**Background**

A rental firm hires out machines for grinding and polishing concrete and stone floors, wet and dry. Its customers want a radio-controlled planetary floor grinder that one operator can run from beside the work. The machines go out to a new site every few days, are driven by people who have never used them, and come back covered in slurry and dust.

**Goals**

- Working width 650 mm, with 11 kW at the grinding drive.
- Tool speed adjustable from 400 to 1,200 rpm.
- At least 2,500 N on the tools, which the operator can change by 400 N or more without tools.
- Tools that follow slopes of 4 degrees either way, fore and aft, and grind to within 20 mm of a wall beside the machine.
- Travel at up to 20 m/min, and 20 minutes of driving with the mains unplugged.
- At least 40 litres of water on board.
- Tools held 40 mm clear of the floor for moves across a site.
- Tool changes on site by two people, without a hoist.

**Constraints**

- Passes a 750 mm opening; no more than 600 kg without water.
- Supply 400 V three-phase, 25 A, through a 32 A five-pin coupler.
- Takes the firm's 50 mm suction hoses and its stock of three-pin diamond shoes.
- Each handhold takes 900 N, and the place where a foot presses the machine back takes 1,500 N.
- Stops within the operator's reach, and on the radio, must cut both grinding and travel.
- 120 machines a year, sold as a middle-priced professional machine. Repair by an ordinary workshop matters more than the last saving.
- The maker is a sheet-metal and machining shop. It cannot grind gear teeth, and the volume will not pay for injection moulds or press tools.

---

**Putting the weight on the tools**

Grinding needs weight on the tools, so I don't want a chassis that carries itself. Four wheels would take load off the diamonds. I use two driven wheels at the rear and let the tools be the third support, 650 mm ahead of the axle. At 538 kg, with the mass centre estimated 350 to 408 mm ahead of the axle, the tools carry 538 × 9.81 × 350/650 = 2,840 N, up to 3,310 N.

The operator changes this with two 23 kg weights. Loose weights would have to be lifted and would get lost on hire, so each swings over on an arm, from 305 mm ahead of its pivot to 305 mm behind. With the arms, that shifts about 460 N. A sprung pin indexes each arm, and rubber buffers take the landing.

The frame is two 10 mm S235 side plates, 368 mm apart, tied by welded cross pieces. The head hangs between them on bronze bushes. Screw heads in slots, 45 mm above the pivot, limit its tilt to 5 degrees.

**Three tools from one motor**

Three 250 mm plates on a 410 mm circle carry shoes that cut 651 mm. Plates of 240 mm would sweep 650, but their diamonds only 641. Belts would put tensioners and wearing parts inside a sealed drum. Idler gears would allow smaller wheels, but add three shafts and their bearings. I mesh the spindles straight with a central gear: module 2.5, 81 and 83 teeth, which gives 2.5 × 164/2 = 205 mm between centres.

The motor gives 11,000/153 = 72 N m at 1,460 rpm, so each spindle gets 72/3 × 83/81 = 25 N m. The tooth force is only 25/0.104 = 240 N on a 25 mm face. Geometry sets the gear size, not strength. Since the shop can't grind teeth, they are hobbed in 42CrMo4 and induction-hardened, with 0.2 mm of backlash.

The drum can run free, dragged round by the tooth forces, or be pinned. Pinned, with the motor held to 1,333 rpm, the tools reach 1,333 × 81/83 = 1,300 rpm and the drum pushes back with 72 + 74 = 146 N m. That is 850 N on a 12 mm pin at 172 mm radius. Off the floor nothing holds a free drum back, so a sensor counts six teeth on the lock disc and the controller stops the motor if the drum passes 400 rpm.

The drum turns on two 61922 bearings outside a fixed hub, and the input shaft on two 6011 bearings inside it. This nesting keeps the head low. A flexible coupling would add height, so the motor's 38 mm shaft floats on its key in a greased bore with 0.12 mm of play, which is what the two spigots can add up to. The price is that the joint needs grease and will wear.

Each spindle has two opposed 30207 taper bearings. One set screw in the cap sets their play, and it can be reached through a plugged 28 mm hole in the top plate. The tool plate is driven through a 20 mm rubber ring, so it can settle flat on the floor.

**Slurry, dust and water**

A spun steel shroud encloses the drum, and a neoprene skirt hangs round it on three chains and rises as the tools wear. The skirt's outside radius is 340 mm and the diamonds reach 325 mm, so 15 mm of floor is left along a wall when the drum runs free. The tyres end at 335 mm. Suction leaves by a 50 mm port. The hose slides through a wide clip on the frame as the head tilts, and is clamped on the handle.

The tank is rotationally moulded HDPE. It cannot rust, and its mould is affordable at 120 a year. It sits between the side plates, holds about 46 litres and feeds the shroud by gravity.

**Driving with and without the mains**

Each wheel has a 24 V, 500 W motor on a 100:1 worm reducer with a spring brake, rated at 115 N m. On a tyre of 160 mm radius that is 720 N a side, 1,440 N together. With 1,970 to 2,440 N on the wheels and a friction of 0.6, the tyres grip with 1,180 to 1,460 N, so bigger motors would gain little. At 137 degrees a second the machine does 23 m/min. A worm is hard to push backwards, so a pull pin frees each wheel from its axle.

Two 12 V, 45 Ah batteries under the tank feed the drives, and a charger keeps them full from the mains. The cabinet at the rear holds the inverter, drivers and switchgear. If the inverter loses 3 %, 330 W, the 80 m³/h fan holds the air about 12 K above its surroundings; the charger and drivers add to that, so it has to be measured. Only 24 V crosses the door hinge. The motor and console leads have different roof connectors, so they can't be swapped. Three stop buttons and the radio open one safety relay, which drops the contactors for grinding and travel.

**Tipping it back**

For a tool change the machine lies back on its grips. The handle turns on an M16 bolt and a 12 mm quick pin locks it in six positions; in the top one the machine rests at 65 degrees, past its balance with the ballast back.

The grips are 34 × 4 mm S355 tube. With 900 N at the end and 518 mm to the deck's edge, the stress is 466,000/2,539 = 184 MPa. The quick pin takes more: 1,800 N at 858 mm, held at 50 mm, is 31 kN. Two 4 mm walls in the post would see 31,000/96 = 323 MPa against a yield of 355, so they are 8 mm thick: 31,000/192 = 161 MPa.

For moves across a site, a castor on an arm plugs into the nose. It is stowed above the motor. It leans the frame back by 5 degrees, so a level head lies at its tilt stop. Left free, the head would swing on rough ground, and 3 degrees already cost 325 × sin 3° = 17 mm of the 55 under the tools. A sprung pin in the right side plate therefore locks it level, 43 mm below the pivot.

The pin is pulled out for work. Set down with it in, the machine would stand on the tools' front edge with up to 538 × 9.81 × 408/975 = 2,210 N. That puts 2,210 × 325/43 = 16,700 N on the 12 mm pin, 148 MPa in shear. It reaches 11 mm into the lug across a 1 mm gap, so bending comes to as much as 16,700 × 6.5/170 = 640 MPa, more than a plain steel pin takes: it must be thicker. A sign beside it, not in the model yet, must say to pull it first.

**Making and building it**

At this volume nearly everything is laser-cut, bent, welded or turned. Hubs and bearing seats are turned, and the seats in the drum's floor and lid are each cut in one set-up, so that the gear centres agree. The tank and the console share rotational moulding; the shroud needs only a mandrel.

The drum is built upside down on its lid, so each spindle goes into mesh in plain view. The floor follows, then the bearing housings one at a time, then the tools, shroud and motor. The drive cradle goes up into the frame with 1.5 mm each side for shims. The tank, the head and the ballast follow, then the cabinet, post and handle. The batteries go in last, on a tray that unbolts downwards with the machine tipped back.

**Check against the brief**

The ram named below and the thicker level pin aren't in the model yet, and hold up its release.

- Working width: met with the drum free, 651 mm over the diamonds; missed with it pinned, 596 mm. Will the buyer accept a narrower cut with it pinned?
- Motor 11 kW: met by its rating only; held to 1,333 rpm it gives 72 × 140 = 10 kW, a miss at the drive. Either the limit rises to 1,460 rpm or the buyer must say that the rating will do.
- Tool speed: met at the top, 1,300 rpm with the drum pinned. Not shown with it free: the tools turn against the drum, and over the floor they fall below 1,200 once it passes (1,300 − 1,200)/(1 + 81/83) = 51 rpm, so its speed has to be measured and the motor's limit raised to suit. At 400 rpm the motor's own fan gives little air, so long runs there are to be tested.
- Tool force: 2,840 N at the least, an estimate to be weighed. Change of 460 N: met.
- Tilt 5 degrees: met. Wall gap: met with the drum free, 15 mm; missed with it pinned, 42 mm. A sign at the pin's lever, still to be drawn, must tell the operator to free the drum along a wall.
- Travel 23 m/min: met. Driving unplugged, which has to be done on the castor because stopped tools drag: 45 Ah at two 26 A motors is 52 minutes on paper, but lead batteries give much less at that rate; to be tested.
- Water 46 litres: met.
- Clearance in transport: about 55 mm with the head locked level. The pin's 1 mm of play costs 325/43 = 8 mm at the tools' edge and leaves 47: met on paper; to be tested with the pin in, and the thicker pin by setting the machine down on it. The nose must first be raised to plug in the castor. That takes the same 1,850 N m as a tool change, and with the grips nearly level two 75 kg people give only 150 × 9.81 × 1.036 = 1,520, so this needs the ram too.
- Tool change by two people: missed by hand, and my main worry. Tipping takes 538 × 9.81 × 0.35 = 1,850 N m. Two 75 kg people hanging on the raised grips give 1,310; the rest must come from pulling back and from the foot bar. Both take weight off the grips, so two people fall short: a hand-pumped ram must tip the machine and let it down. Its place and stroke have to be worked out, and the change with it tested.
- Opening: 680 mm wide, met. Mass 538 kg, met, with 62 kg left for the ram.
- Supply: the motor takes 22 A of the 25 A and the charger adds to that, so the full-load current is to be tested. Coupler, 32 A five-pin: met. Hose: met, with a 50 mm port and cuff. Shoes: the plates are drilled for three 7 mm pins, a pattern to be checked on a shoe from the firm's stock.
- Handholds at 900 N: below yield, with a margin of 355/184 = 1.9 at the grips; to be tested.
- Foot load: the 32 mm aluminium bar spans 407 mm and sees under 80 MPa against a yield of 240, met. The pegs outside it hang on one M10 screw each and are to be tested.
- Stops: met by the circuit.
- Making: no ground teeth, injection moulds or press tools, met.
- Repair: bearings and seals are standard, but greasing the motor's joint means lifting the motor off. How often, and with what tools, has to be tried.
- Price: not costed; this must be done before release.

Noise is open too. Unground teeth run at up to 14 m/s, and that has to be measured.

design.py (build123d, millimetres) builds the pieces and their assembly, and ends with product, the parts list, where each made piece names the folder of its shop programs. Its other words: bodies: what moves as one, the first standing still; joins: how the copies of a body hold; joints: a tree, each at 0 in the pose drawn; after: joints that move first; holds_by: the pair that keeps a setting, or hand, or load; stops: copies that meet at the end of a range; couples: gears, screws, belts and cables; rolls: how it runs on the floor; cables: drawn only; order: each copy with the way it comes from, and how far; show: about six seconds of the product at work; comes_out: pulls right out; along: threaded on before the wire is fixed; yearly: how many are made in a year; spec: the ratings, loads, sizes and flows of such a product; drives: what moves each axis; tools: tool points with their payload. Part 1 of 5:

FILE: design.py
"""Radio-controlled planetary floor grinder, 650 mm. x to its right, y forward, z up; the wheel axle lies over the origin."""

import math

from build123d import *


SIDES = (1, -1)
CLEAR = {3: 3.4, 4: 4.5, 5: 5.5, 6: 6.6, 8: 9, 10: 11, 12: 13.5}  # ISO 273 medium
PITCH = {3: 0.5, 4: 0.7, 5: 0.8, 6: 1, 8: 1.25, 10: 1.5, 12: 1.75, 16: 2, 20: 2.5}
CORE = {3: 2.5, 4: 3.3, 5: 4.2, 6: 5, 8: 6.8, 10: 8.5, 12: 10.2, 16: 14}
KEYS = {8: (7, 4, 3.3), 10: (8, 5, 3.3), 12: (8, 5, 3.3), 14: (9, 5.5, 3.8)}  # DIN 6885 by width: height, depth in the shaft, depth in the hub
PANEL_HOLE, GLAND_HOLE = 22.3, 20.3  # IEC 60947 22 mm devices; M20 glands
CLINCH_HOLE, RIVET_HOLE, RIVET_SINK = 5.4, 7, 9.1  # M4 self-clinching nuts; M5 countersunk rivet nuts
CLIP_WALL, CLIP_TAB, CLIP_BAND = 2.3, 1.6, 12  # rubber-lined P-clips for M5
SLIP, PILOT, WIDE_PILOT = 0.02, 0.04, 0.1  # the play of a keyed shaft or a bearing's free ring, of a turned spigot, and of a wide one in a milled seat
GRIP, LIGHT_GRIP = 0.04, 0.02  # the interference of a bush, and of a bearing's ring: k6 or M7
CORD, CORD_GROOVE = 2, (1.6, 2.7)  # ISO 3601 O-rings on spigots: depth and width of the groove


def polar(r, angle):
    return r * math.cos(math.radians(angle)), r * math.sin(math.radians(angle))


def circle_of(r, count, first=0):
    return [polar(r, first + 360 * k / count) for k in range(count)]


def corners_of(x, y, about=(0, 0)):
    return [(about[0] + i * x, about[1] + j * y) for i in SIDES for j in SIDES]


# Head: heights above the floor
HEAD_Y, PIVOT_Z, TILT = 650, 335, 5
SEGMENT_TOP, SHOE_TOP, TOOL_TOP, RING_TOP, FLANGE_TOP, FLANGE_HUB_TOP = 10, 16, 26, 45, 56, 71
HOUSING_Z, FLOOR_Z, GEAR_Z, LID_Z, DISC_Z, TOP_PLATE_Z, MOTOR_Z = 72, 100, 111, 144, 238, 250, 302
DRUM_T, GEAR_WIDTH, DISC_T, TOP_PLATE_T = 8, 25, 8, 12
SUN_Z, CONE_Z, SUN_TOP = 116, 141, 154  # the sun gear's circlip, and the ends of the gears' hubs
FLOOR_TOP, GEAR_TOP, LID_TOP, DECK = FLOOR_Z + DRUM_T, GEAR_Z + GEAR_WIDTH, LID_Z + DRUM_T, TOP_PLATE_Z + TOP_PLATE_T

# Gears and drum
MODULE, SUN_TEETH, PLANET_TEETH, BACKLASH = 2.5, 81, 83, 0.2
SPINDLE_R, SPINDLE_ANGLES = MODULE * (SUN_TEETH + PLANET_TEETH) / 2, (30, 150, 270)
SUN_BORE, SUN_KEY, SUN_KEY_LENGTH, PLANET_BORE, PLANET_KEY, PLANET_KEY_LENGTH, TOOTH_LEAD = 50, 14, 36, 40, 12, 28, 1.5
SUN_HUB = [(38, GEAR_TOP), (38, SUN_TOP - 1.5, 1), (32, SUN_TOP - 1.5), (32, SUN_TOP), (SUN_BORE / 2, SUN_TOP, 0.8), (SUN_BORE / 2, SUN_Z, 0.8), (35, SUN_Z), (35, GEAR_Z, 0.5)]
PLANET_HUB = [(30, GEAR_TOP), (30, CONE_Z, 1), (PLANET_BORE / 2, CONE_Z, 0.8), (PLANET_BORE / 2, GEAR_Z, 0.8)]
DRUM_R, WALL_R, WALL_T, WALL_GAP = 320, 315, 3, 0.3
DRUM_GASKET = (WALL_R - 2, 4)  # inner radius and thickness; the wall squeezes it by a fifth
WALL_TOP = LID_Z - 0.8 * DRUM_GASKET[1]
POST_D, POST_SEAT, POSTS = 20, 4, circle_of(280, 6)
DOWEL_POSTS, FREE_POSTS, FREE_SEAT_D = [p for p in POSTS if abs(p[1]) > 1], [p for p in POSTS if abs(p[1]) < 1], POST_D + 0.3  # four seats are cut with the bearings' bores, and set the lid true over the floor
SEAT_D, SEAT_LEAD, SEAT_SCREW_R = 84, 1, 52.5
SEAT_SCREWS = circle_of(SEAT_SCREW_R, 4, 45)
HUB_SEAT_D, HUB_SCREWS, DISC_SCREWS = 160, circle_of(106, 6), circle_of(84, 6, 30)
SPINDLE_SPOTS = [polar(SPINDLE_R, a) for a in SPINDLE_ANGLES]
SEAT_HOLES = [(x + u, y + v) for (x, y), a in zip(SPINDLE_SPOTS, SPINDLE_ANGLES) for u, v in circle_of(SEAT_SCREW_R, 4, 45 + a)]
# The drum holds 1.5 litres of gear oil ISO VG 150. At rest it covers the teeth's lower edges; turning, it stands as a ring at the wall, and the spindle gears dip in it
FILLER_SPOT, DRAIN_SPOT, OIL_PLUG_D, OIL_PLUG_PITCH, OIL_WASHER = polar(SPINDLE_R, 90), polar(295, 90), 16, 1.5, (16.2, 20, 1.5)  # DIN 908 and DIN 7603

# Spindles, in ISO 355 taper roller bearings 30207 and a DIN 3760 seal 35 x 52 x 7
TAPER_BORE, TAPER_OD, TAPER_T, TAPER_B, TAPER_C = 35, 72, 18.25, 17, 15
COLLAR_Z, NOSE_D, NOSE_KEY, SHORT_KEY = 106, 30, 8, 20
CUP_Z, UPPER_CUP_Z, THRUST_T, CAP_TOP = COLLAR_Z - TAPER_T, CONE_Z + TAPER_T, 12, 185
NOSE_Z, NOSE_THREAD, JOURNAL_R, CUP_SEAT_R, SPIGOT_R = RING_TOP + 3, 28, (TAPER_BORE + LIGHT_GRIP) / 2, (TAPER_OD + SLIP) / 2, (SEAT_D - SLIP) / 2
TRACK_D, TRACK_TOP = TAPER_BORE - 0.1, 85  # the seal runs on a hardened track, over which the cone slides free
FLANGE_HUB_R, LIP_Z = 27, 62  # the housing's lip hangs round the flange's hub as a labyrinth
SPINDLE = [(0, NOSE_Z), ((NOSE_D - PILOT) / 2, NOSE_Z, 1), ((NOSE_D - PILOT) / 2, FLANGE_HUB_TOP), (TRACK_D / 2, FLANGE_HUB_TOP, 0.8), (TRACK_D / 2, TRACK_TOP), (JOURNAL_R, TRACK_TOP + 1), (JOURNAL_R, COLLAR_Z),
           (23, COLLAR_Z, 0.5), (23, GEAR_Z, 0.5), ((PLANET_BORE - SLIP) / 2, GEAR_Z), ((PLANET_BORE - SLIP) / 2, CONE_Z - 0.2, 0.8), (JOURNAL_R, CONE_Z - 0.2), (JOURNAL_R, CONE_Z + TAPER_B, 1), (0, CONE_Z + TAPER_B)]
HOUSING = [(26, HOUSING_Z, 0.8), (FLANGE_HUB_R + 1, HOUSING_Z), (FLANGE_HUB_R + 1, LIP_Z, 0.5), (44, LIP_Z, 2), (44, FLOOR_Z - 8), (62, FLOOR_Z - 8, 0.5), (62, FLOOR_Z, 0.5), (SPIGOT_R, FLOOR_Z), (SPIGOT_R, FLOOR_TOP - 1, 1),
           (CUP_SEAT_R, FLOOR_TOP - 1, 1), (CUP_SEAT_R, CUP_Z), (31, CUP_Z), (31, HOUSING_Z + 11), (22, HOUSING_Z + 11), (22, HOUSING_Z + 8), (26, HOUSING_Z + 8)]
CAP = [(CUP_SEAT_R, LID_Z + 1, 1), (SPIGOT_R, LID_Z + 1, 1), (SPIGOT_R, LID_TOP), (62, LID_TOP, 0.5), (62, LID_TOP + 8, 0.5), (44, LID_TOP + 8), (44, CAP_TOP, 4),
       (0, CAP_TOP), (0, CAP_TOP - 12), (CUP_SEAT_R, CAP_TOP - 12)]
FLOOR_CORD_Z, LID_CORD_Z = FLOOR_Z + 3.5, LID_TOP - 3.5
THRUST_DISC = [(0, 3.5), (31, 3.5), (31, 0, 0.5), (TAPER_OD / 2 - 0.05, 0, 0.5), (TAPER_OD / 2 - 0.05, THRUST_T, 0.5), (0, THRUST_T)]  # hollow over the bearing's cage
GREASE_SPOT, GREASE_WAY, GREASE_WAYS = (0, 26), 5, circle_of(26, 4)  # each upper bearing has its nipple, and ways through its thrust disc

# Tools
TOOL_D, TOOL_BORE, RING_D, RING_BORE, RING_T = 250, 50, 160, 90, 20  # the float screws squeeze the ring by 1, and it drives the plate
# The flange's washer reaches down into the tool plate as its pilot, and takes all side load off the float screws
WASHER_Z, WASHER_R = RING_TOP - 8, TOOL_BORE / 2 - 0.1
FLANGE_WASHER = [(16, SHOE_TOP + 2, 0.5), (WASHER_R, SHOE_TOP + 2, 1), (WASHER_R, RING_TOP, 1), ((NOSE_D - PILOT) / 2, RING_TOP), ((NOSE_D - PILOT) / 2, NOSE_Z - 1, 0.5), (CLEAR[12] / 2, NOSE_Z - 1),
                 (CLEAR[12] / 2, WASHER_Z), (16, WASHER_Z)]
FLOAT_SCREWS, FLOAT_D = circle_of(62, 3, 60), 10
SHOE_R, SHOE_PINS, SHOE_PIN_D, MAGNET_D, MAGNET_T = 97, ((16, 15), (16, -15), (-19, 0)), 7, 20, 5
SHOE_ANGLES = (0, 120, 240)
SHOE = [(-27, -19, 4), (25, -28, 4), (25, 28, 4), (-27, 19, 4)]
TOOL_FLANGE = [(NOSE_D / 2, RING_TOP, 0.5), (RING_D / 2 + 4, RING_TOP, 1), (RING_D / 2 + 4, FLANGE_TOP, 1), (FLANGE_HUB_R, FLANGE_TOP), (FLANGE_HUB_R, FLANGE_HUB_TOP, 1), (NOSE_D / 2, FLANGE_HUB_TOP, 0.5)]

# Central hub: 6011 bearings inside the fixed hub, 61922 outside it. Only the ring that turns is pressed
INNER_BEARING, OUTER_BEARING, HUB_SEAL = (55, 90, 18), (110, 150, 20), (120, 150, 12)
INNER_Z, OUTER_Z, HUB_SEAL_Z, HUB_TOP = (SUN_TOP, 252), (160, 204), 225, DECK + 12
INPUT_R, INNER_SEAT_R, HUB_R, OUTER_SEAT_R = (INNER_BEARING[0] + LIGHT_GRIP) / 2, (INNER_BEARING[1] + SLIP) / 2, (OUTER_BEARING[0] - SLIP) / 2, (OUTER_BEARING[1] - LIGHT_GRIP) / 2
FIXED_HUB_SCREWS, FIXED_FLANGE_D, FIXED_PILOT_D = circle_of(85, 8, 22.5), 200, 120
FIXED_HUB = [(INNER_SEAT_R, LID_TOP, 1), (HUB_R, LID_TOP, 1), (HUB_R, OUTER_Z[1] + 20), ((FIXED_PILOT_D - WIDE_PILOT) / 2, OUTER_Z[1] + 20, 1), ((FIXED_PILOT_D - WIDE_PILOT) / 2, DECK), ((FIXED_FLANGE_D - 2 * PILOT) / 2, DECK, 0.5),
             ((FIXED_FLANGE_D - 2 * PILOT) / 2, HUB_TOP, 1), (INNER_SEAT_R, HUB_TOP, 1), (INNER_SEAT_R, INNER_Z[1]), (41, INNER_Z[1]), (41, INNER_Z[0] + 18.3), (INNER_SEAT_R, INNER_Z[0] + 18.3)]
HUB_GROOVE, SUN_GROOVE = (107, OUTER_Z[0] - 2.65, OUTER_Z[0]), (47, SUN_Z - 2.15, SUN_Z)  # snap ring SW 110 and DIN 471 50 x 2
CARRIER_HUB = [(OUTER_SEAT_R, LID_Z + 1, 1), ((HUB_SEAT_D - WIDE_PILOT) / 2, LID_Z + 1, 1), ((HUB_SEAT_D - WIDE_PILOT) / 2, LID_TOP), (118, LID_TOP, 0.5), (118, LID_TOP + 12, 1), (93, LID_TOP + 12), (93, DISC_Z, 0.5),
               (OUTER_SEAT_R, DISC_Z, 1), (OUTER_SEAT_R, OUTER_Z[1]), (71, OUTER_Z[1]), (71, OUTER_Z[0] + 20), (OUTER_SEAT_R, OUTER_Z[0] + 20)]
DISC_THREAD = 14
MOTOR_SHAFT_D, MOTOR_SHAFT_LENGTH, MOTOR_KEY, MOTOR_FLANGE, MOTOR_SPIGOT, MOTOR_SCREWS = 38, 80, 10, (300, 14), 230, circle_of(132.5, 4, 45)  # IEC 60072 FF265
MOTOR_STUB_D, INPUT_BORE = MOTOR_SHAFT_D + 0.01, MOTOR_SHAFT_D + 0.13  # the k6 shaft floats on its key in the greased bore, as far as the two spigots let it stray
INPUT_TOP, INPUT_FLOOR, INPUT_RELIEF = INNER_Z[1] + 24, MOTOR_Z - MOTOR_SHAFT_LENGTH - 6, (46, 10)
INPUT_SHAFT = [(0, SUN_Z - 6), ((SUN_BORE - SLIP) / 2, SUN_Z - 6, 1), ((SUN_BORE - SLIP) / 2, SUN_TOP), (INPUT_R, SUN_TOP, 0.8), (INPUT_R, INNER_Z[1] + 18), (32, INNER_Z[1] + 18, 0.5), (32, INPUT_TOP, 0.5),
               (INPUT_BORE / 2, INPUT_TOP, 1), (INPUT_BORE / 2, INPUT_FLOOR), (0, INPUT_FLOOR)]
ADAPTER = [(FIXED_FLANGE_D / 2, DECK, 1), (148, DECK, 1), (148, MOTOR_Z, 1), (MOTOR_SPIGOT / 2, MOTOR_Z, 1), (MOTOR_SPIGOT / 2, DECK + 10), (FIXED_FLANGE_D / 2, DECK + 10, 0.5)]
ADAPTER_WAIST = (286, DECK + 12, MOTOR_Z - 8)
MOTOR_R, MOTOR_LENGTH, MOTOR_BOX = 124, 420, (65, 185, 140, 265)

# Top plate and what stands on it
TOP_PLATE_R, LOCK_R, LOCK_PIN, LOCK_DROP, DISC_R, DISC_BORE = 236, 172, 12, 10, 188, 130
LOCK_SPOT, LOCK_HOLES = polar(LOCK_R, 90), circle_of(LOCK_R, 6, 90)
BRACKET, BRACKET_T, BRACKET_WIDTH, BRACKET_FOOT = [(-14, 72), (36, 72), (36, 0), (72, 0)], 4, 24, 60
DISC_TEETH, DISC_TOOTH_WIDTH, DISC_TOOTH_R = 6, 30, 214  # with the drum pinned, a tooth stands under the sensor
SENSOR_SPOT, SENSOR, SENSOR_PITCH = polar(DISC_TOOTH_R - 10, 300), (12, DISC_Z + DISC_T + 2, 50), 1  # thread, face and length of the sensor that counts the lock disc's teeth
SERVICE_SPOT, SERVICE_D = polar(SPINDLE_R, 128), 28  # the adjusting screws, the grease nipples and the oil filler pass under it
LUG_X, LUG_T, LUG_FOOT, LUG_SCREW_Y, STOP_R, LEVEL_R = 162, 20, (65, 20), 50, 45, 43
LUG_SCREWS = corners_of(LUG_X + LUG_T / 2, LUG_SCREW_Y)
BUSH = (20, 23, 30, 1.5)  # ISO 3547 flanged bush: bore, outside, flange, flange thickness
PIVOT_SLEEVE = [(6.25, 0), (BUSH[0] / 2 - 0.03, 0, 0.5), (BUSH[0] / 2 - 0.03, 13), (16, 13, 0.3), (16, 18, 1), (6.25, 18)]

# Shroud and skirt
SHROUD_T, SHROUD_MOUTH, SHROUD_BEND = 2, 222, 6
SHROUD = [(SHROUD_MOUTH, DECK), (TOP_PLATE_R + 4, DECK), (331, 183), (331, 32)]
SHROUD_SCREWS = circle_of(229, 8, 22.5)
SKIRT_R, SKIRT_T, SKIRT_Z, SKIRT_GAP = 334, 6, (2, 150), 0.2
SKIRT_TURN, SPLICE = -24, (SKIRT_R + SKIRT_T, 3, 20, SKIRT_Z[1], 350)  # a strap glued over the seam
CHAIN_ANGLES, CHAIN_TOP_R, CHAIN_FOOT_Z, CHAIN_EYE = (-42, 90, 222), 278, 82, 7
NOZZLE_ANGLE, NOZZLE_Z, NOZZLE_D, NOZZLE_TAIL = 55, 82, 10, (28, 17)  # the water jets in under the drum, between the spindles
FLOAT_WINDOW, SKIRT_FLOAT = 30, 10  # holes in which the chains' nuts and the nozzle let the skirt rise as the tools wear
CONE_SLOPE = math.degrees(math.atan2(SHROUD[1][1] - SHROUD[2][1], SHROUD[2][0] - SHROUD[1][0]))
PORT_SPOT, PORT_D, PORT_WALL, PORT_Z = polar(283, 240), 50, 2, (196, 290)
HOSE_CLIP, CONDUIT_CLIP = (PORT_D + 10, (452, 465), -7), (22, (160, 1060), -140)  # bore, place, slope of the tab; the hose slides through its clip as the head tilts
GUIDE_CLIP, MAINS_CLIP = (PORT_D + 4, (-362, 75), -74), (18, (-355, 122), 106)  # these two hold the hose and the mains cable on the handle

# Frame
FRAME_X, FRAME_T, PLATE_T = 184, 10, 8
FRAME_OUT, FRAME_Y, FRAME_Z, ARM_Z, NOSE_Y = FRAME_X + FRAME_T, 90, 292, (362, 440), 900
SIDE_PLATE = [(55, FRAME_Z, 8), (245, FRAME_Z, 20), (330, ARM_Z[0], 30), (585, ARM_Z[0], 20), (622, 272, 25), (678, 272, 25), (715, ARM_Z[0], 20), (835, ARM_Z[0], 4), (835, ARM_Z[1], 4), (530, ARM_Z[1], 60),
              (305, 640, 60), (265, 875, 30), (160, 990, 20), (FRAME_Y, 990, 8), (FRAME_Y, 435, 10), (55, 400, 8)]
WINDOWS = [[(172, 722, 8), (218, 722, 8), (200, 852, 8), (172, 852, 8)], [(158, 420, 10), (238, 505, 10), (158, 615, 10)]]
OUTRIGGER_BOLTS, CRADLE_BOLTS = [(146, 382), (120, 354), (85, 327)], [(135, 310), (182, 310), (226, 312)]
HOLDER_BOLTS, REST_BOLTS = [(230, 885), (238, 845)], [(632, 422), (748, 422)]
BRIDGE_Z, BRIDGE_T, BRIDGE_END, EYE_SPOTS = 926, 16, 200, [(s * 140, 150) for s in SIDES]
FOOT_SCREWS = corners_of(58, 34, (0, 149))
SHELF_Z, SHELF_T, SHELF_END, SHELF_LIP = 454, 4, 472, 20
STRAP_HEIGHT, STRAP_Z, CABINET_SCREW_X = 80, (SHELF_Z + SHELF_T, BRIDGE_Z - 80), 110
CABINET_SCREW_Z = [z + 60 for z in STRAP_Z]
NOSE = [(FRAME_X, 828), (58, NOSE_Y), (-58, NOSE_Y), (-FRAME_X, 828)]
NOSE_T, NOSE_BEND = 15, 35
SOCKET, SOCKET_Z, SOCKET_SLOPE = (60, 4, 120), 401, 28  # on the transport wheel the tools stand 55 clear and its swivel upright
EYE_BOSS, EYE_THREAD, NOSE_EYE = (40, 42), 30, (0, NOSE_Y - NOSE_T / 2)  # with the third eye the machine hangs level
OUTRIGGER = [(165, 402, 8), (-285, 462, 14), (-285, 408, 14), (-235, 408, 30), (-30, 322, 40), (92, 306, 14), (165, 372, 8)]
BAR_D, BAR_SPOT, BAR_THREAD, PEG_LENGTH = 32, (-255, 432), 24, 70
TREAD_SLOT, TREAD_SLOTS, TREAD_SLOPE = (12, 40), range(-140, 141, 70), 125
SHIM_T = 1.5  # the cradle goes on with this much room each side, and is then packed
CRADLE_SHIM = [(66, FRAME_Z + 4, 6), (240, FRAME_Z + 4, 6), (240, 324, 6), (180, 356, 20), (160, 398, 6), (134, 398, 6), (66, 340, 6)]
CRADLE_X = FRAME_OUT + SHIM_T
OUTRIGGER_X = CRADLE_X + PLATE_T
PEG = [(5.5, 0), (BAR_D / 2, 0, 0.5), (BAR_D / 2, PEG_LENGTH, 2), (9, PEG_LENGTH, 0.5), (9, 50), (5.5, 50)]
PEG_GROOVES = [(BAR_D - 3, z, z + 3) for z in range(10, 60, 10)]

# Tank, 46 litres
TANK_HALF, TANK_Y, TANK_Z, TANK_WALL, TANK_ROUND = 174, (100, 365, 465), (SHELF_Z + SHELF_T, 905), 4, 18
TANK_NOSE, TANK_BROW, NECK, TAP_SPOT, TAP_D = 92, (290, 815), (70, 255, 925), (45, 492), 20
TAP_SHANK, TAP_PLUG_Z, TAP_OUTLET, GROMMET_T = 16, 14, (34, 27), 2
TANK_RIBS, TANK_RIB = (610, 755), (80, 34)

# Wheel drives
TYRE_R, TYRE_HALF, TRACK, RIM_R, RIM_FLANGE_R, TREAD_BLOCKS = 160, 50, 570, 76, 90, 44
CRADLE_Z, CRADLE_BEND = 66, 12
CRADLE = [(-90, CRADLE_Z - 1), (85, CRADLE_Z - 1), (85, 110, 30), (118, 215, 40), (250, 262, 10), (250, 322, 10), (186, 358, 20), (165, 402, 10), (52, 402, 10), (32, 242, 20), (-90, 242, 10)]
REDUCER_HALF, REDUCER_PILOT, REDUCER_SCREWS, WORM_Y, OUTPUT_D, OUTPUT_HALF = 52, 70, circle_of(52, 4, 45), -63, 45, 56
WORM_WHEEL_D = 100  # 100 teeth of module 1
REDUCER_FRONT, REDUCER_BACK, DRIVE_BOX_Y, DRIVE_GLAND_Y = 72, WORM_Y - 40, WORM_Y - 87, WORM_Y - 70
REDUCER_X = CRADLE_X - REDUCER_HALF
AXLE_D, AXLE_KEY, LONG_KEY, DISC_KEY, AXLE_THREAD = 25, 8, 70, 40, 22
DRIVE_DISC_X, WHEEL_HUB_X, WHEEL_FLANGE_X, WHEEL_HUB_END, WHEEL_BEARING = 203, 246, 279, 311, (25, 47, 12)
WHEEL_SEAT_R = (WHEEL_BEARING[1] - LIGHT_GRIP) / 2
AXLE = [(0, REDUCER_X - OUTPUT_HALF + 1), ((AXLE_D - SLIP) / 2, REDUCER_X - OUTPUT_HALF + 1, 1), ((AXLE_D - SLIP) / 2, REDUCER_X + OUTPUT_HALF), (16, REDUCER_X + OUTPUT_HALF, 0.5), (16, DRIVE_DISC_X, 0.5),
        ((AXLE_D - SLIP) / 2, DRIVE_DISC_X), ((AXLE_D - SLIP) / 2, WHEEL_HUB_END - 0.3, 1), (0, WHEEL_HUB_END - 0.3)]
DRIVE_DISC = [(AXLE_D / 2, DRIVE_DISC_X, 0.5), (23, DRIVE_DISC_X, 1), (23, WHEEL_HUB_X - 13), (64, WHEEL_HUB_X - 13, 1), (64, WHEEL_HUB_X - 1, 1), (AXLE_D / 2, WHEEL_HUB_X - 1, 0.5)]
WHEEL_HUB = [(WHEEL_SEAT_R, WHEEL_HUB_X, 0.5), (68, WHEEL_HUB_X, 1), (68, WHEEL_FLANGE_X, 1), (30, WHEEL_FLANGE_X), (30, WHEEL_HUB_END, 1), (WHEEL_SEAT_R, WHEEL_HUB_END, 0.5),
             (WHEEL_SEAT_R, WHEEL_HUB_END - 12), (20.5, WHEEL_HUB_END - 12), (20.5, WHEEL_HUB_X + 12), (WHEEL_SEAT_R, WHEEL_HUB_X + 12)]
HUB_SPACER = [(12.75, WHEEL_HUB_X + 12), (16, WHEEL_HUB_X + 12, 0.5), (16, WHEEL_HUB_END - 12, 0.5), (12.75, WHEEL_HUB_END - 12)]
DRIVE_PIN_R, RIM_BOLTS, RIM_THREAD = 50, circle_of(50, 4, 45), 15
PULL_PIN, PULL_TRAVEL, PULL_THREAD = 12, 12, 33  # index plunger M20x1.5
TRAY, TRAY_T, TRAY_RAIL, TRAY_RAIL_Y = (386, 220), 4, (20, 140), 170  # the rails stop the cradle under the side plates, and the tray bolts up to them
TRAY_Z, TRAY_BOLT_X, TRAY_BOLT_Y = FRAME_Z - TRAY_RAIL[0] - 2 * TRAY_T, 184, 55
TRAY_RAIL_X, TRAY_BOLTS = CRADLE_X - TRAY_RAIL[0] / 2, corners_of(TRAY_BOLT_X, TRAY_BOLT_Y, (0, TRAY_RAIL_Y))
BATTERY, BATTERY_GAP, POLE_X, POLE_Z, POLE_THREAD = (166, 197, 170), 9, 57, 140, 18
NEST_WINDOW = (2 * BATTERY[0] + BATTERY_GAP + 4, BATTERY[1] + 4)
BATTERY_Y, BATTERY_Z = 200, TRAY_Z + TRAY_T

# Ballast
BALLAST_PIVOT, ARM_X, ARM_T, ARM_HALF, INDEX_R = (305, 440), 219, 10, 40, 43
WEIGHT = [(150, -40, 15), (235, -130, 15), (462, -108, 15), (468, 0, 15), (365, 94, 15), (205, 102, 15), (150, 40, 15)]  # its top is cut back, so that swung over it clears the tyre by 20
WEIGHT_T, WEIGHT_BOLTS = 50, [(240, 0), (380, 0)]
BOSS_THREAD, BOSS_PILOT = 20, 30
BOSS = [(0, FRAME_X + 2), (BOSS_PILOT / 2 - 0.1, FRAME_X + 2, 1), (BOSS_PILOT / 2 - 0.1, FRAME_OUT), (55, FRAME_OUT, 0.5), (55, ARM_X - 7, 1), (20, ARM_X - 7), (20, ARM_X - BUSH[3], 0.5),
        (BUSH[0] / 2 - 0.03, ARM_X - BUSH[3]), (BUSH[0] / 2 - 0.03, ARM_X + ARM_T + 0.3, 0.5), (0, ARM_X + ARM_T + 0.3)]
PIVOT_WASHER = [(5.5, 0), (25, 0, 0.3), (25, 5, 1.5), (5.5, 5)]
BUFFER, BUFFER_STUD, BUFFER_Y, BUFFER_X, LEDGE, LEDGE_T = (50, 20), (10, 28), 82, 224, (60, 220), 15
BUFFER_SAG = 1.5  # what a buffer gives under the weight; it is screwed down tight on a washer so thick, and the index pin runs in free
LEDGE_TOP = BALLAST_PIVOT[1] - ARM_HALF - BUFFER[1]

# Post, handle and console
HINGE, POST_SLOPE, DECK_SLOPE = (-190, 1240), 18, 12
HANDLE_STEP, HANDLE_SWING = 22.5, (-67.5, 45)  # in the top hole the machine lies back on its grips at 65 degrees, 10 past its balance with the ballast back
POST, POST_RUN, POST_BOLTS, QUICK_R, QUICK_D = (60, 8), (-30, 368), (258, 338), 50, 12
HINGE_BOLT, HINGE_PLAIN, HINGE_WASHER = (16, 120), 82, (17, 30, 3)  # ISO 4014 and ISO 7089: both walls of the post bear on the plain shank
POST_SLEEVE = (20, 3.5, POST[0] - 2 * POST[1] - 0.2)  # outside, wall, length
FOOT_T, FOOT_HALF, FOOT_Y = 15, 75, (98, BRIDGE_END)
FOOT_TOP = BRIDGE_Z + BRIDGE_T + FOOT_T
POST_CHEEK = [(104, FOOT_TOP), (194, FOOT_TOP), (178, 1160, 40), (30, 1208, 20), (12, 1140, 20), (104, 1078, 40)]
CHEEK_R, CHEEK_X, DECK_T = 66, POST[0] / 2 + 0.5, 4
SWING_STOP_R, SWING_PIN, SWING_TOOTH = 76, (12, 80), [(56, 6.1), (84, 6.1, 2), (82, 20, 6), (38, 50)]
HANDLE_DECK = [(58, -74, 10), (122, -130, 30), (188, -335, 30), (188, -380, 6)]
CONSOLE_SCREWS, DECK_GLANDS = [(s * x, y) for s in SIDES for x, y in ((85, -150), (100, -352))], [(0, -235), (62, -290)]
HANDLE_D, HANDLE_WALL, CROSS_D, CROSS_WALL, HANDLE_BEND, GRIP_X = 34, 4, 28, 3, 70, 253
HOSE_BRACKET = [(-380, -14, 3), (-335, -14, 3), (-335, 150, 15), (-380, 150, 15)]
HANDLE_UNDER = [(CHEEK_X + PLATE_T + HANDLE_D / 2, -84), (CHEEK_X + PLATE_T + HANDLE_D / 2, -190), (165, -420)]  # along the cheek, then out under the deck
KNEE, GRIP_SLOPE, GRIP_LENGTH = (-570, -255), 52, 255
CROSS_DOWN, CROSS_BOW, STOP_PLATE = 32, 48, (76, 80, 4)
STOP_SCREWS, STOP_BOX = corners_of(25, 28), (70, 74, 88)
CONSOLE = [(-380, DECK_SLOPE, 186, 98, 128), (-315, 6, 184, 110, 142), (-252, 0, 170, 110, 142), (-192, 0, 150, 103, 130), (-138, 0, 128, 93, 114), (-100, 0, 102, 77, 92),
           (-76, -2, 62, 50, 60)]  # y, lean, half width, shoulder, crown
CONSOLE_WALL, CONSOLE_ROUND, CUP_SPOT, CUP_R, CUP_FLOOR = 4.5, 8, (106, -288), (31, 38), 62
CONSOLE_FLOOR_HOLES = [(RIVET_HOLE, CONSOLE_SCREWS), (36, DECK_GLANDS[:1]), (86, [(s * 56, -290) for s in SIDES])]  # a hand reaches the nuts and terminals through the large two
PANEL, PANEL_Z, PANEL_SCREWS = (220, 70, 2), 52, corners_of(101, 27)
PANEL_KNOBS, PANEL_STOP, CONSOLE_SOCKET = (-70, -30, 10), 62, (-142, PANEL_Z)

# Transport wheel, stowed over the motor
SPARE_X, SPARE_SLOPE, SPARE_ROOT, SPARE = 151, 21, (535, 1022), (50, 3, 530)
SPARE_KNOBS, SPARE_HOLES, SPARE_PIN = (160, 220), (415, 460), 505
CASTOR_Y, CASTOR_TOP, CASTOR_R, CASTOR_AXLE, CASTOR_BOLTS = 630, 1025, 100, (68, -167), corners_of(42, 52)
END_PLATE, PAD_T = (68, 74), 15
REST_TOP = CASTOR_TOP + CASTOR_AXLE[1] - CASTOR_R
HOLDER = [(208, 822, 8), (262, 822, 8), (335, 900, 30), (372, 1035, 30), (412, 1062, 10), (408, 1094, 10), (320, 1127, 10), (300, 1095, 10), (322, 1050, 20), (208, 960, 20)]
REST = [(612, 404, 8), (768, 404, 8), (768, 560, 60), (800, 690, 20), (735, 725, 10), (735, REST_TOP + 1), (668, REST_TOP + 1), (668, 720, 30), (612, 560, 60)]

# Cabinet; places on the door and the mounting plate are measured from the cabinet's middle
CABINET, CABINET_T, CABINET_Z, DOOR_DEPTH, DOOR_GAP, RIM_WIDTH, GASKET = (380, 580, 180), 2, 770, 16, 4, 20, (14, 6)
DOOR_Y, ROOF_Z, BASE_Z = FRAME_Y - CABINET[2] - DOOR_GAP - DOOR_DEPTH, CABINET_Z + CABINET[1] / 2, CABINET_Z - CABINET[1] / 2
VENTS, VENT, VENT_CUT, VENT_SCREWS = [(58, 187), (-90, -164)], 146, 112, corners_of(64, 64)
DOOR_LAMP, DOOR_STOP, DOOR_RESET, DOOR_SWITCH, DOOR_LOCK = (-124, 218), (-124, 165), (-124, 118), (-48, 60), (-152, 8)
HINGE_AXIS, HINGE_Z, HINGE_LEAF = (CABINET[0] / 2 + 5, FRAME_Y - CABINET[2] - 1), (CABINET_Z - 210, CABINET_Z + 210), (18, -9, 18)
BEACON_SPOT, INLET_SPOT, RADIO_SPOT, CONSOLE_PLUG, MOTOR_PLUG, BREATHER_SPOT = (150, -48), (-118, -38), (-105, 48), (85, 36), (70, -46), (-14, 786)
INLET_SCREWS, RADIO_SCREWS, PLUG_SCREWS, ROUND_PLUG_SCREWS = corners_of(36, 36), [(-66, 0), (66, 0)], [(-30, 0), (30, 0)], corners_of(15, 15)
BASE_GLANDS, LIGHT_Y, LIGHT_SCREWS = [(48, -20), (-48, -20), (0, -20), (0, 22), (-48, 22)], -68, (-55, 55)
MOUNT, MOUNT_STUDS, SPACER = (332, 530, 5), corners_of(150, 252), 5
MOUNT_Y = FRAME_Y - CABINET_T - SPACER - MOUNT[2]
INVERTER_SPOT, INVERTER, INVERTER_SCREWS = (77, -65), (170, 250, 145), corners_of(70, 133)  # with 98 of free air under and over its heat sink
DRIVER_SPOTS, DRIVER, DRIVER_SCREWS = [(-92, -130), (-92, -205)], (110, 70, 40), [(-62, 0), (62, 0)]
ISOLATOR, ISOLATOR_SCREWS, ISOLATOR_SHAFT = (76, 74, 58), [(0, -43), (0, 43)], 6
BOARD_SPOT, BOARD, BOARD_SCREWS, STANDOFF = (-92, -40), (130, 100, 1.6), corners_of(60, 45), 10
BOARD_PLUGS = {"radio": (-38, 40), "safety relay": (-20, 40), "beacon": (-5, 40), "console": (16, 40), "supply": (40, 40), "drum sensor": (-52, 20),
               "work light": (-42, -40), "door": (-24, -40), "left driver": (-8, -40), "right driver": (8, -40), "inverter": (36, -40)}
RAIL_Y, RAIL_LENGTH, RAIL_SCREW_X = 200, 320, 152  # EN 60715 TH35
DOOR_EARTH, WALL_EARTH, LOOM_D, DOOR_LOOM, WALL_LOOM = (130, -110), (120, 64), 16, (140, -40), (126, 146)
BASE_EARTH, FRAME_EARTH = (-125, 66), (70, 365)  # the ends of the frame's earth strap: x and y under the cabinet, y and z on the left side plate
RAIL_UNITS = {"Breaker": (-114, 54, 75), "Mains contactor": (-62, 45, 95), "Safety relay": (-26, 23, 105), "Traction contactor": (6, 36, 75), "Charger": (66, 80, 105), "Fuse terminals": (124, 32, 60)}  # x, width, depth


# Sketches and features that many pieces share

def outline(points):
    """A face through corners (x, y) or (x, y, radius)."""
    spots, runs = [Vector(p[0], p[1]) for p in points], []
    for k, here in enumerate(spots):
        back, on = (spots[k - 1] - here).normalized(), (spots[(k + 1) % len(spots)] - here).normalized()
        r, half = (points[k][2] if len(points[k]) > 2 else 0), math.radians(back.get_angle(on)) / 2
        reach = r / math.tan(half)
        runs.append((here + back * reach, here + (back + on).normalized() * (r / math.sin(half) - r), here + on * reach) if r else (here,))
    arcs = [Edge.make_three_point_arc(*run) for run in runs if len(run) == 3]
    lines = [Edge.make_line(runs[k - 1][-1], run[0]) for k, run in enumerate(runs)]
    face = Face(Wire(arcs + lines))
    return face if face.normal_at().Z > 0 else -face


def rounded_box(w, h, r, about=(0, 0)):
    return outline([(about[0] + i * w / 2, about[1] + j * h / 2, r) for i, j in ((1, 1), (-1, 1), (-1, -1), (1, -1))])


def beside(points, t):
    """The line that runs t to the left of an open one."""
    spots = [Vector(*p) for p in points]
    normals = [Vector(a.Y - b.Y, b.X - a.X).normalized() for a, b in zip(spots, spots[1:])]
    shifts = [(m + n) * (t / (1 + m.dot(n))) for m, n in zip([normals[0], *normals], [*normals, normals[-1]])]
    return [((p + s).X, (p + s).Y) for p, s in zip(spots, shifts)]


def folded(points, t, r):
    """The section of a bent sheet that lies to the left of the line through points; r is its inside radius."""
    other, spots = beside(points, t), [Vector(*p) for p in points]
    left = [(b - a).cross(c - b).Z > 0 for a, b, c in zip(spots, spots[1:], spots[2:])]
    near = [(*p, r + t * turn) for p, turn in zip(points[1:], left)]
    far = [(*p, r + t * (not turn)) for p, turn in zip(other[1:], left)]
    return outline([points[0], *near, points[-1], other[-1], *far[::-1], other[0]])


def chamfered(points):
    """The corners (r, z) of a turned section; a third number is a corner's chamfer."""
    spots, out = [Vector(p[0], p[1]) for p in points], []
    for k, here in enumerate(spots):
        ends = [here + (spots[(k + step) % len(spots)] - here).normalized() * points[k][2] for step in (-1, 1)] if len(points[k]) > 2 else [here]
        out += [(round(p.X, 4), round(p.Y, 4)) for p in ends]
    return out


def half_section(points):
    return Plane.XZ * outline(chamfered(points))


def rounds(d, z0, z1, spots=((0, 0),), mode=Mode.ADD):
    with Locations(*[(x, y, (z0 + z1) / 2) for x, y in spots]):
        Cylinder(d / 2, abs(z1 - z0), mode=mode)


def holes(d, z0, z1, spots=((0, 0),)):
    rounds(d, z0, z1, spots, Mode.SUBTRACT)


def rod(d, start, end, mode=Mode.ADD):
    way = Vector(end) - Vector(start)
    add(Solid.make_cylinder(d / 2, way.length, Plane(start, z_dir=way)), mode=mode)


def cross_hole(d, start, end):
    rod(d, start, end, Mode.SUBTRACT)


def block(x0, x1, y0, y1, z0, z1, mode=Mode.ADD):
    with Locations(((x0 + x1) / 2, (y0 + y1) / 2, (z0 + z1) / 2)):
        Box(abs(x1 - x0), abs(y1 - y0), abs(z1 - z0), mode=mode)


def hexagon(flats, z0, z1, mode=Mode.ADD):
    extrude(Pos(0, 0, z0) * outline(circle_of(flats / math.sqrt(3), 6)), z1 - z0, mode=mode)


def drill_depth(d, depth):
    return depth + math.ceil(3 * PITCH[d])


def blind_threads(d, depth, z, way, spots=((0, 0),)):
    """Tapped holes from the face at z, running up (1) or down (-1), with the core hole and its point."""
    deep, r = drill_depth(d, depth), CORE[d] / 2
    shape = [(0, 0), (d / 2, 0), (d / 2, depth), (r, depth), (r, deep), (0, deep + r * math.tan(math.radians(20)))]
    hole = Solid.revolve(Plane.XZ * outline([(x, z + way * h) for x, h in shape]), 360, Axis.Z)
    add([Pos(x, y) * hole for x, y in spots], mode=Mode.SUBTRACT)


def groove(d, z0, z1):
    revolve(half_section([(d / 2, z0), (d, z0), (d, z1), (d / 2, z1)]), Axis.Z, mode=Mode.SUBTRACT)


def cord_groove(d, z):
    """The groove of an O-ring whose middle is at z, in a spigot for a seat d."""
    depth, width = CORD_GROOVE
    return d - 2 * depth, z - width / 2, z + width / 2


def led_seats(d, mouth, end, spots=((0, 0),)):
    """Bores with a lead-in at the face that the spigot enters."""
    lead = math.copysign(SEAT_LEAD, end - mouth)
    seat = Solid.revolve(Plane.XZ * outline([(0, mouth), (d / 2 + SEAT_LEAD, mouth), (d / 2, mouth + lead), (d / 2, end), (0, end)]), 360, Axis.Z)
    add([Pos(x, y) * seat for x, y in spots], mode=Mode.SUBTRACT)


def seam(plane, w, h, r):
    """The joint line of a lid, round a box of w by h."""
    extrude(plane * rounded_box(w + 2, h + 2, r).cut(rounded_box(w - 2, h - 2, r - 1)), 1, mode=Mode.SUBTRACT)


def slot_face(length, width):
    """A slot along y."""
    y, r = (length - width) / 2, width / 2
    return Face(Wire([Edge.make_line((r, -y), (r, y)), Edge.make_three_point_arc((r, y), (0, y + r), (-r, y)), Edge.make_line((-r, y), (-r, -y)), Edge.make_three_point_arc((-r, -y), (0, -y - r), (r, -y))]))


def key_floor(shaft_d, width):
    return shaft_d / 2 - KEYS[width][1]


def keyseat(shaft_d, width, length, z):
    extrude(Plane.YZ.offset(key_floor(shaft_d, width)) * Pos(0, z) * slot_face(length, width), shaft_d, mode=Mode.SUBTRACT)


def keyway(bore, width, z0, z1):
    block(0, bore / 2 + KEYS[width][2], -width / 2, width / 2, z0, z1, Mode.SUBTRACT)


def pan(w, h, depth, t):
    """A tray with four flanges and open corners; a negative depth folds them down."""
    way = 1 if depth > 0 else -1
    for plane, across, along in ((Plane.XZ, w, h), (Plane.YZ, h, w)):
        extrude(plane * folded([(-way * across / 2, depth), (-way * across / 2, 0), (way * across / 2, 0), (way * across / 2, depth)], t, t), along / 2 - 2 * t, both=True)
    for s in SIDES:
        block(s * (w / 2 - t), s * w / 2, t + 0.2 - h / 2, h / 2 - t - 0.2, way * 3 * t, depth)
        block(t + 0.2 - w / 2, w / 2 - t - 0.2, s * (h / 2 - t), s * h / 2, way * 3 * t, depth)


def box_tube(size, wall, z0, z1, mitre=0):
    """Square tube along z; its start is cut at the mitre angle, about y."""
    extrude(Pos(0, 0, z0 - size * bool(mitre)) * rounded_box(size, size, 2 * wall).cut(rounded_box(size - 2 * wall, size - 2 * wall, wall)), z1 - z0 + size * bool(mitre), dir=(0, 0, 1))
    if mitre:
        split(bisect_by=Plane((0, 0, z0), z_dir=(-math.sin(math.radians(mitre)), 0, math.cos(math.radians(mitre)))))


def bent_tube(d, wall, points, radii):
    spots, edges = [Vector(p) for p in points], []
    last = spots[0]
    for before, here, after, r in zip(spots, spots[1:], spots[2:], radii):
        back, on = (before - here).normalized(), (after - here).normalized()
        half = math.radians(back.get_angle(on)) / 2
        start, end = here + back * (r / math.tan(half)), here + on * (r / math.tan(half))
        edges += [Edge.make_line(last, start), Edge.make_three_point_arc(start, here + (back + on).normalized() * (r / math.sin(half) - r), end)]
        last = end
    mouth = Plane(spots[0], z_dir=spots[1] - spots[0])
    ring = Face(Wire.make_circle(d / 2, mouth), [Wire.make_circle(d / 2 - wall, mouth)])
    sweep(ring, Wire([*edges, Edge.make_line(last, spots[-1])]))


def gear_face(teeth):
    """Involute teeth, 20 degrees, one of them on +x."""
    pitch_r = MODULE * teeth / 2
    base_r = pitch_r * math.cos(math.radians(20))
    involute = lambda r: math.tan(math.acos(base_r / r)) - math.acos(base_r / r)
    half = lambda r: math.degrees((math.pi * MODULE - BACKLASH) / (4 * pitch_r) + involute(pitch_r) - involute(r))
    radii, edges = (pitch_r - 1.25 * MODULE, pitch_r, pitch_r + MODULE), []
    for k in range(teeth):
        mid = 360 * k / teeth
        rising, falling = [polar(r, mid - half(r)) for r in radii], [polar(r, mid + half(r)) for r in radii[::-1]]
        edges += [Edge.make_three_point_arc(*rising), Edge.make_line(rising[-1], falling[0]), Edge.make_three_point_arc(*falling),
                  Edge.make_line(falling[-1], polar(radii[0], mid + 360 / teeth - half(radii[0])))]
    return Face(Wire(edges))


def gear_blank(teeth, hub, over=0):
    """The turned section, with a lead-in at both ends of the teeth; over moves the rim out past their tips."""
    tip = MODULE * (teeth / 2 + 1) + over
    return [(tip, GEAR_Z, TOOTH_LEAD + over), (tip, GEAR_TOP, TOOTH_LEAD + over), *hub]


def facing(at, way, x=None):
    return Plane(at, x_dir=x, z_dir=way).location


def along_slope(start, slope, length):
    """The point (y, z) that lies length from start, at slope degrees from +y."""
    y, z = polar(length, slope)
    return start[0] + y, start[1] + z


def on_cone(r, lift):
    """The point (r, z) that lies lift off the inside of the shroud's cone."""
    return along_slope((r, DECK - (r - SHROUD[1][0]) * math.tan(math.radians(CONE_SLOPE))), 90 - CONE_SLOPE, lift)


def radial(spot, angle):
    return (*polar(spot[0], angle), spot[1])


def pattern(spots, abouts):
    return [(x + u, y + v) for x, y in abouts for u, v in spots]


def clip_reach(d):
    """From a P-clip's loop to its screw."""
    return d / 2 + CLIP_WALL + 6


def clip_screw(d, spot, slope):
    return along_slope(spot, slope, clip_reach(d))


def hinge_screws(leaf):
    return [(HINGE_AXIS[1] + leaf, z + s * HINGE_LEAF[2]) for z in HINGE_Z for s in SIDES]


# Places that follow from the sizes
NOSE_KEY_Z, PLANET_KEY_Z, SUN_KEY_Z = (NOSE_Z + FLANGE_HUB_TOP) / 2, (GEAR_Z + CONE_Z) / 2, (SUN_Z + SUN_TOP) / 2
LONG_KEY_X, DISC_KEY_X = REDUCER_X + 12, (DRIVE_DISC_X + WHEEL_HUB_X - 1) / 2
MAGNET_SPOTS = [polar(SHOE_R, a) for a in SHOE_ANGLES]
SHOE_PIN_SPOTS = [along_slope(polar(SHOE_R + u, a), a + 90, v) for a in SHOE_ANGLES for u, v in SHOE_PINS]
DRUM_POST = [(5.5, FLOOR_TOP - POST_SEAT), ((POST_D - SLIP) / 2, FLOOR_TOP - POST_SEAT, 1.5), ((POST_D - SLIP) / 2, LID_Z + POST_SEAT, 1.5), (5.5, LID_Z + POST_SEAT)]
HINGE_HOLE, QUICK_HOLE, FLOAT_HOLE, INDEX_HOLE, DRIVE_HOLE = 16.1, QUICK_D + 0.1, FLOAT_D + 1.5, PULL_PIN + 2, PULL_PIN + 0.2
SHOE_PIN_HOLE, MAGNET_POCKET, DRIVE_HOLES = SHOE_PIN_D + 0.2, MAGNET_D + 0.1, circle_of(DRIVE_PIN_R, 6, 90)
DISC_SINK = 2.24 * 8  # ISO 10642 M8
LEVEL_SPOT = along_slope((HEAD_Y, PIVOT_Z), 270 - TILT, LEVEL_R)  # on the transport wheel the frame leans back by the head's full tilt, and a pin here holds the head level
TOP_PLATE_THREADS = {6: [*SHROUD_SCREWS, (BRACKET_FOOT, LOCK_R)], 8: FIXED_HUB_SCREWS, 10: LUG_SCREWS, 12: MOTOR_SCREWS, 20: [LOCK_SPOT]}
TERMINAL_Y, TERMINAL_Z = BATTERY_Y - BATTERY[1] / 2 - 6, BATTERY_Z + POLE_Z
INNER_POLE, OUTER_POLE = ((BATTERY[0] + BATTERY_GAP) / 2 - s * POLE_X for s in SIDES)
SKIRT_HOLES = [*[(angle - SKIRT_TURN, CHAIN_FOOT_Z, CLEAR[5]) for angle in CHAIN_ANGLES], (NOZZLE_ANGLE - SKIRT_TURN, NOZZLE_Z - SKIRT_FLOAT / 2, FLOAT_WINDOW)]
SHROUD_R, SHROUD_HOLES = SHROUD[-1][0], [*[(angle, CHAIN_FOOT_Z + SKIRT_FLOAT / 2, FLOAT_WINDOW) for angle in CHAIN_ANGLES], (NOZZLE_ANGLE, NOZZLE_Z, NOZZLE_D + 0.5)]

SOCKET_PIN, FILLER_D = SPARE[2] - SPARE_HOLES[1] + 14, 50  # the pin lies crosswise, in the tubes' neutral plane
POST_HOLES = [(HINGE_HOLE, 0), (QUICK_HOLE, QUICK_R), (SWING_PIN[0], SWING_STOP_R), *[(CLEAR[12], z) for z in POST_BOLTS]]
POST_BOLT_SPOTS = [along_slope(HINGE, -POST_SLOPE, z) for z in POST_BOLTS]
SPARE_KNOB_SPOTS = [along_slope(SPARE_ROOT, 180 - SPARE_SLOPE, z) for z in SPARE_KNOBS]
CONSOLE_REAR_HOLES = [(PANEL_HOLE, CONSOLE_SOCKET), *[(32, (x, PANEL_Z)) for x in PANEL_KNOBS], (50, (PANEL_STOP, PANEL_Z)), *[(RIVET_HOLE, (x, PANEL_Z + z)) for x, z in PANEL_SCREWS]]
CROSS_HALF, CROSS_BENDS = GRIP_X - 8, (HANDLE_BEND, 400, HANDLE_BEND)  # before its ends are coped to the grips
CROSS_PATH = [(-CROSS_HALF, 0, 0), (61 - CROSS_HALF, 0, 0), (0, CROSS_BOW, 0), (CROSS_HALF - 61, 0, 0), (CROSS_HALF, 0, 0)]
CROSS_CROWN = CROSS_BOW - CROSS_BENDS[1] * (math.hypot(1, CROSS_BOW / CROSS_PATH[3][0]) - 1)
CABINET_SCREWS = [(s * CABINET_SCREW_X, z - CABINET_Z) for z in CABINET_SCREW_Z for s in SIDES]
ROOF_SCREWS = pattern(INLET_SCREWS, [INLET_SPOT]) + pattern(RADIO_SCREWS, [RADIO_SPOT]) + pattern(PLUG_SCREWS, [MOTOR_PLUG]) + pattern(ROUND_PLUG_SCREWS, [CONSOLE_PLUG])
ROOF_HOLES = [(PANEL_HOLE, BEACON_SPOT), (50, INLET_SPOT), (14, RADIO_SPOT), (30, MOTOR_PLUG), (22, CONSOLE_PLUG), *[(CLINCH_HOLE, spot) for spot in ROOF_SCREWS]]
BASE_HOLES = [*[(GLAND_HOLE, spot) for spot in BASE_GLANDS], *[(CLEAR[5], (x, LIGHT_Y)) for x in LIGHT_SCREWS], (12, (0, LIGHT_Y))]
VENT_HOLES, BOARD_HOLES = pattern(VENT_SCREWS, VENTS), pattern(BOARD_SCREWS, [BOARD_SPOT])
UNIT_SCREWS = pattern(INVERTER_SCREWS, [INVERTER_SPOT]) + pattern(DRIVER_SCREWS, DRIVER_SPOTS) + pattern(ISOLATOR_SCREWS, [DOOR_SWITCH])
RAIL_SCREWS, EARTH_SPOTS = [(s * RAIL_SCREW_X, RAIL_Y) for s in SIDES], [(x, 128) for x in (-100, -30, -130)]  # for the earth core, the door's strap and the cabinet's


# Head: the pieces stand at their working heights about the head's or the spindle's axis

def make_spindle():
    with BuildPart() as spindle:
        revolve(half_section(SPINDLE), Axis.Z)
        blind_threads(12, NOSE_THREAD, NOSE_Z, 1)
        keyseat(NOSE_D, NOSE_KEY, SHORT_KEY, NOSE_KEY_Z)
        keyseat(PLANET_BORE, PLANET_KEY, PLANET_KEY_LENGTH, PLANET_KEY_Z)
    return spindle.part


def make_spindle_gear():
    with BuildPart() as gear:
        extrude(Pos(0, 0, GEAR_Z) * gear_face(PLANET_TEETH), CONE_Z - GEAR_Z)  # the teeth of all four gears are hobbed and hardened, but not ground
        revolve(half_section(gear_blank(PLANET_TEETH, PLANET_HUB, 1)), Axis.Z, mode=Mode.INTERSECT)
        keyway(PLANET_BORE, PLANET_KEY, GEAR_Z, CONE_Z)
    return gear.part


def make_sun_gear():
    with BuildPart() as gear:
        extrude(Pos(0, 0, GEAR_Z) * gear_face(SUN_TEETH), SUN_TOP - GEAR_Z)
        revolve(half_section(gear_blank(SUN_TEETH, SUN_HUB, 1)), Axis.Z, mode=Mode.INTERSECT)
        keyway(SUN_BORE, SUN_KEY, SUN_Z, SUN_TOP)
    return gear.part


def make_bearing_housing():
    with BuildPart() as housing:
        revolve(half_section(HOUSING), Axis.Z)
        groove(*cord_groove(SEAT_D, FLOOR_CORD_Z))
        holes(CLEAR[8], HOUSING_Z, FLOOR_Z, SEAT_SCREWS)
    return housing.part


def make_bearing_cap():
    with BuildPart() as cap:
        revolve(half_section(CAP), Axis.Z)
        groove(*cord_groove(SEAT_D, LID_CORD_Z))
        holes(CLEAR[8], LID_TOP, CAP_TOP, SEAT_SCREWS)
        holes(12, LID_TOP, CAP_TOP)
        holes(8, LID_TOP, CAP_TOP, [GREASE_SPOT])
    return cap.part


def make_thrust_disc():
    with BuildPart() as disc:
        revolve(half_section(THRUST_DISC), Axis.Z)
        holes(GREASE_WAY, 0, THRUST_T, GREASE_WAYS)
    return disc.part


def make_tool_flange():
    with BuildPart() as flange:
        revolve(half_section(TOOL_FLANGE), Axis.Z)
        keyway(NOSE_D, NOSE_KEY, RING_TOP, FLANGE_HUB_TOP)
        holes(FLOAT_HOLE, RING_TOP, FLANGE_TOP, FLOAT_SCREWS)
    return flange.part


def make_flange_washer():
    with BuildPart() as washer:
        revolve(half_section(FLANGE_WASHER), Axis.Z)
    return washer.part


def make_rubber_ring():
    with BuildPart() as ring:
        rounds(RING_D, TOOL_TOP, TOOL_TOP + RING_T)
        holes(RING_BORE, TOOL_TOP, TOOL_TOP + RING_T)
        holes(FLOAT_D + 5, TOOL_TOP, TOOL_TOP + RING_T, FLOAT_SCREWS)
    return ring.part


def make_tool_plate():
    with BuildPart() as plate:
        rounds(TOOL_D, SHOE_TOP, TOOL_TOP)
        holes(TOOL_BORE, SHOE_TOP, TOOL_TOP)
        holes(8, SHOE_TOP, TOOL_TOP, FLOAT_SCREWS)
        holes(SHOE_PIN_HOLE, SHOE_TOP, TOOL_TOP, SHOE_PIN_SPOTS)
        holes(MAGNET_POCKET, SHOE_TOP, SHOE_TOP + MAGNET_T, MAGNET_SPOTS)
    return plate.part


def make_drum_floor():
    with BuildPart() as floor:
        rounds(2 * DRUM_R, FLOOR_Z, FLOOR_TOP)
        led_seats(SEAT_D, FLOOR_Z, FLOOR_TOP, SPINDLE_SPOTS)
        holes(OIL_PLUG_D, FLOOR_Z, FLOOR_TOP, [DRAIN_SPOT])
        holes(8, FLOOR_Z, FLOOR_TOP, SEAT_HOLES)
        holes(CLEAR[10], FLOOR_Z, FLOOR_TOP, POSTS)
        holes(POST_D, FLOOR_TOP - POST_SEAT, FLOOR_TOP, DOWEL_POSTS)
        holes(FREE_SEAT_D, FLOOR_TOP - POST_SEAT, FLOOR_TOP, FREE_POSTS)
    return floor.part


def rolled_band(r, t, z0, z1, gap):
    """A strip rolled to a ring, with its seam on -x."""
    revolve(Rot(0, 0, 180 + gap / 2) * half_section([(r, z0), (r + t, z0), (r + t, z1), (r, z1)]), Axis.Z, 360 - gap)
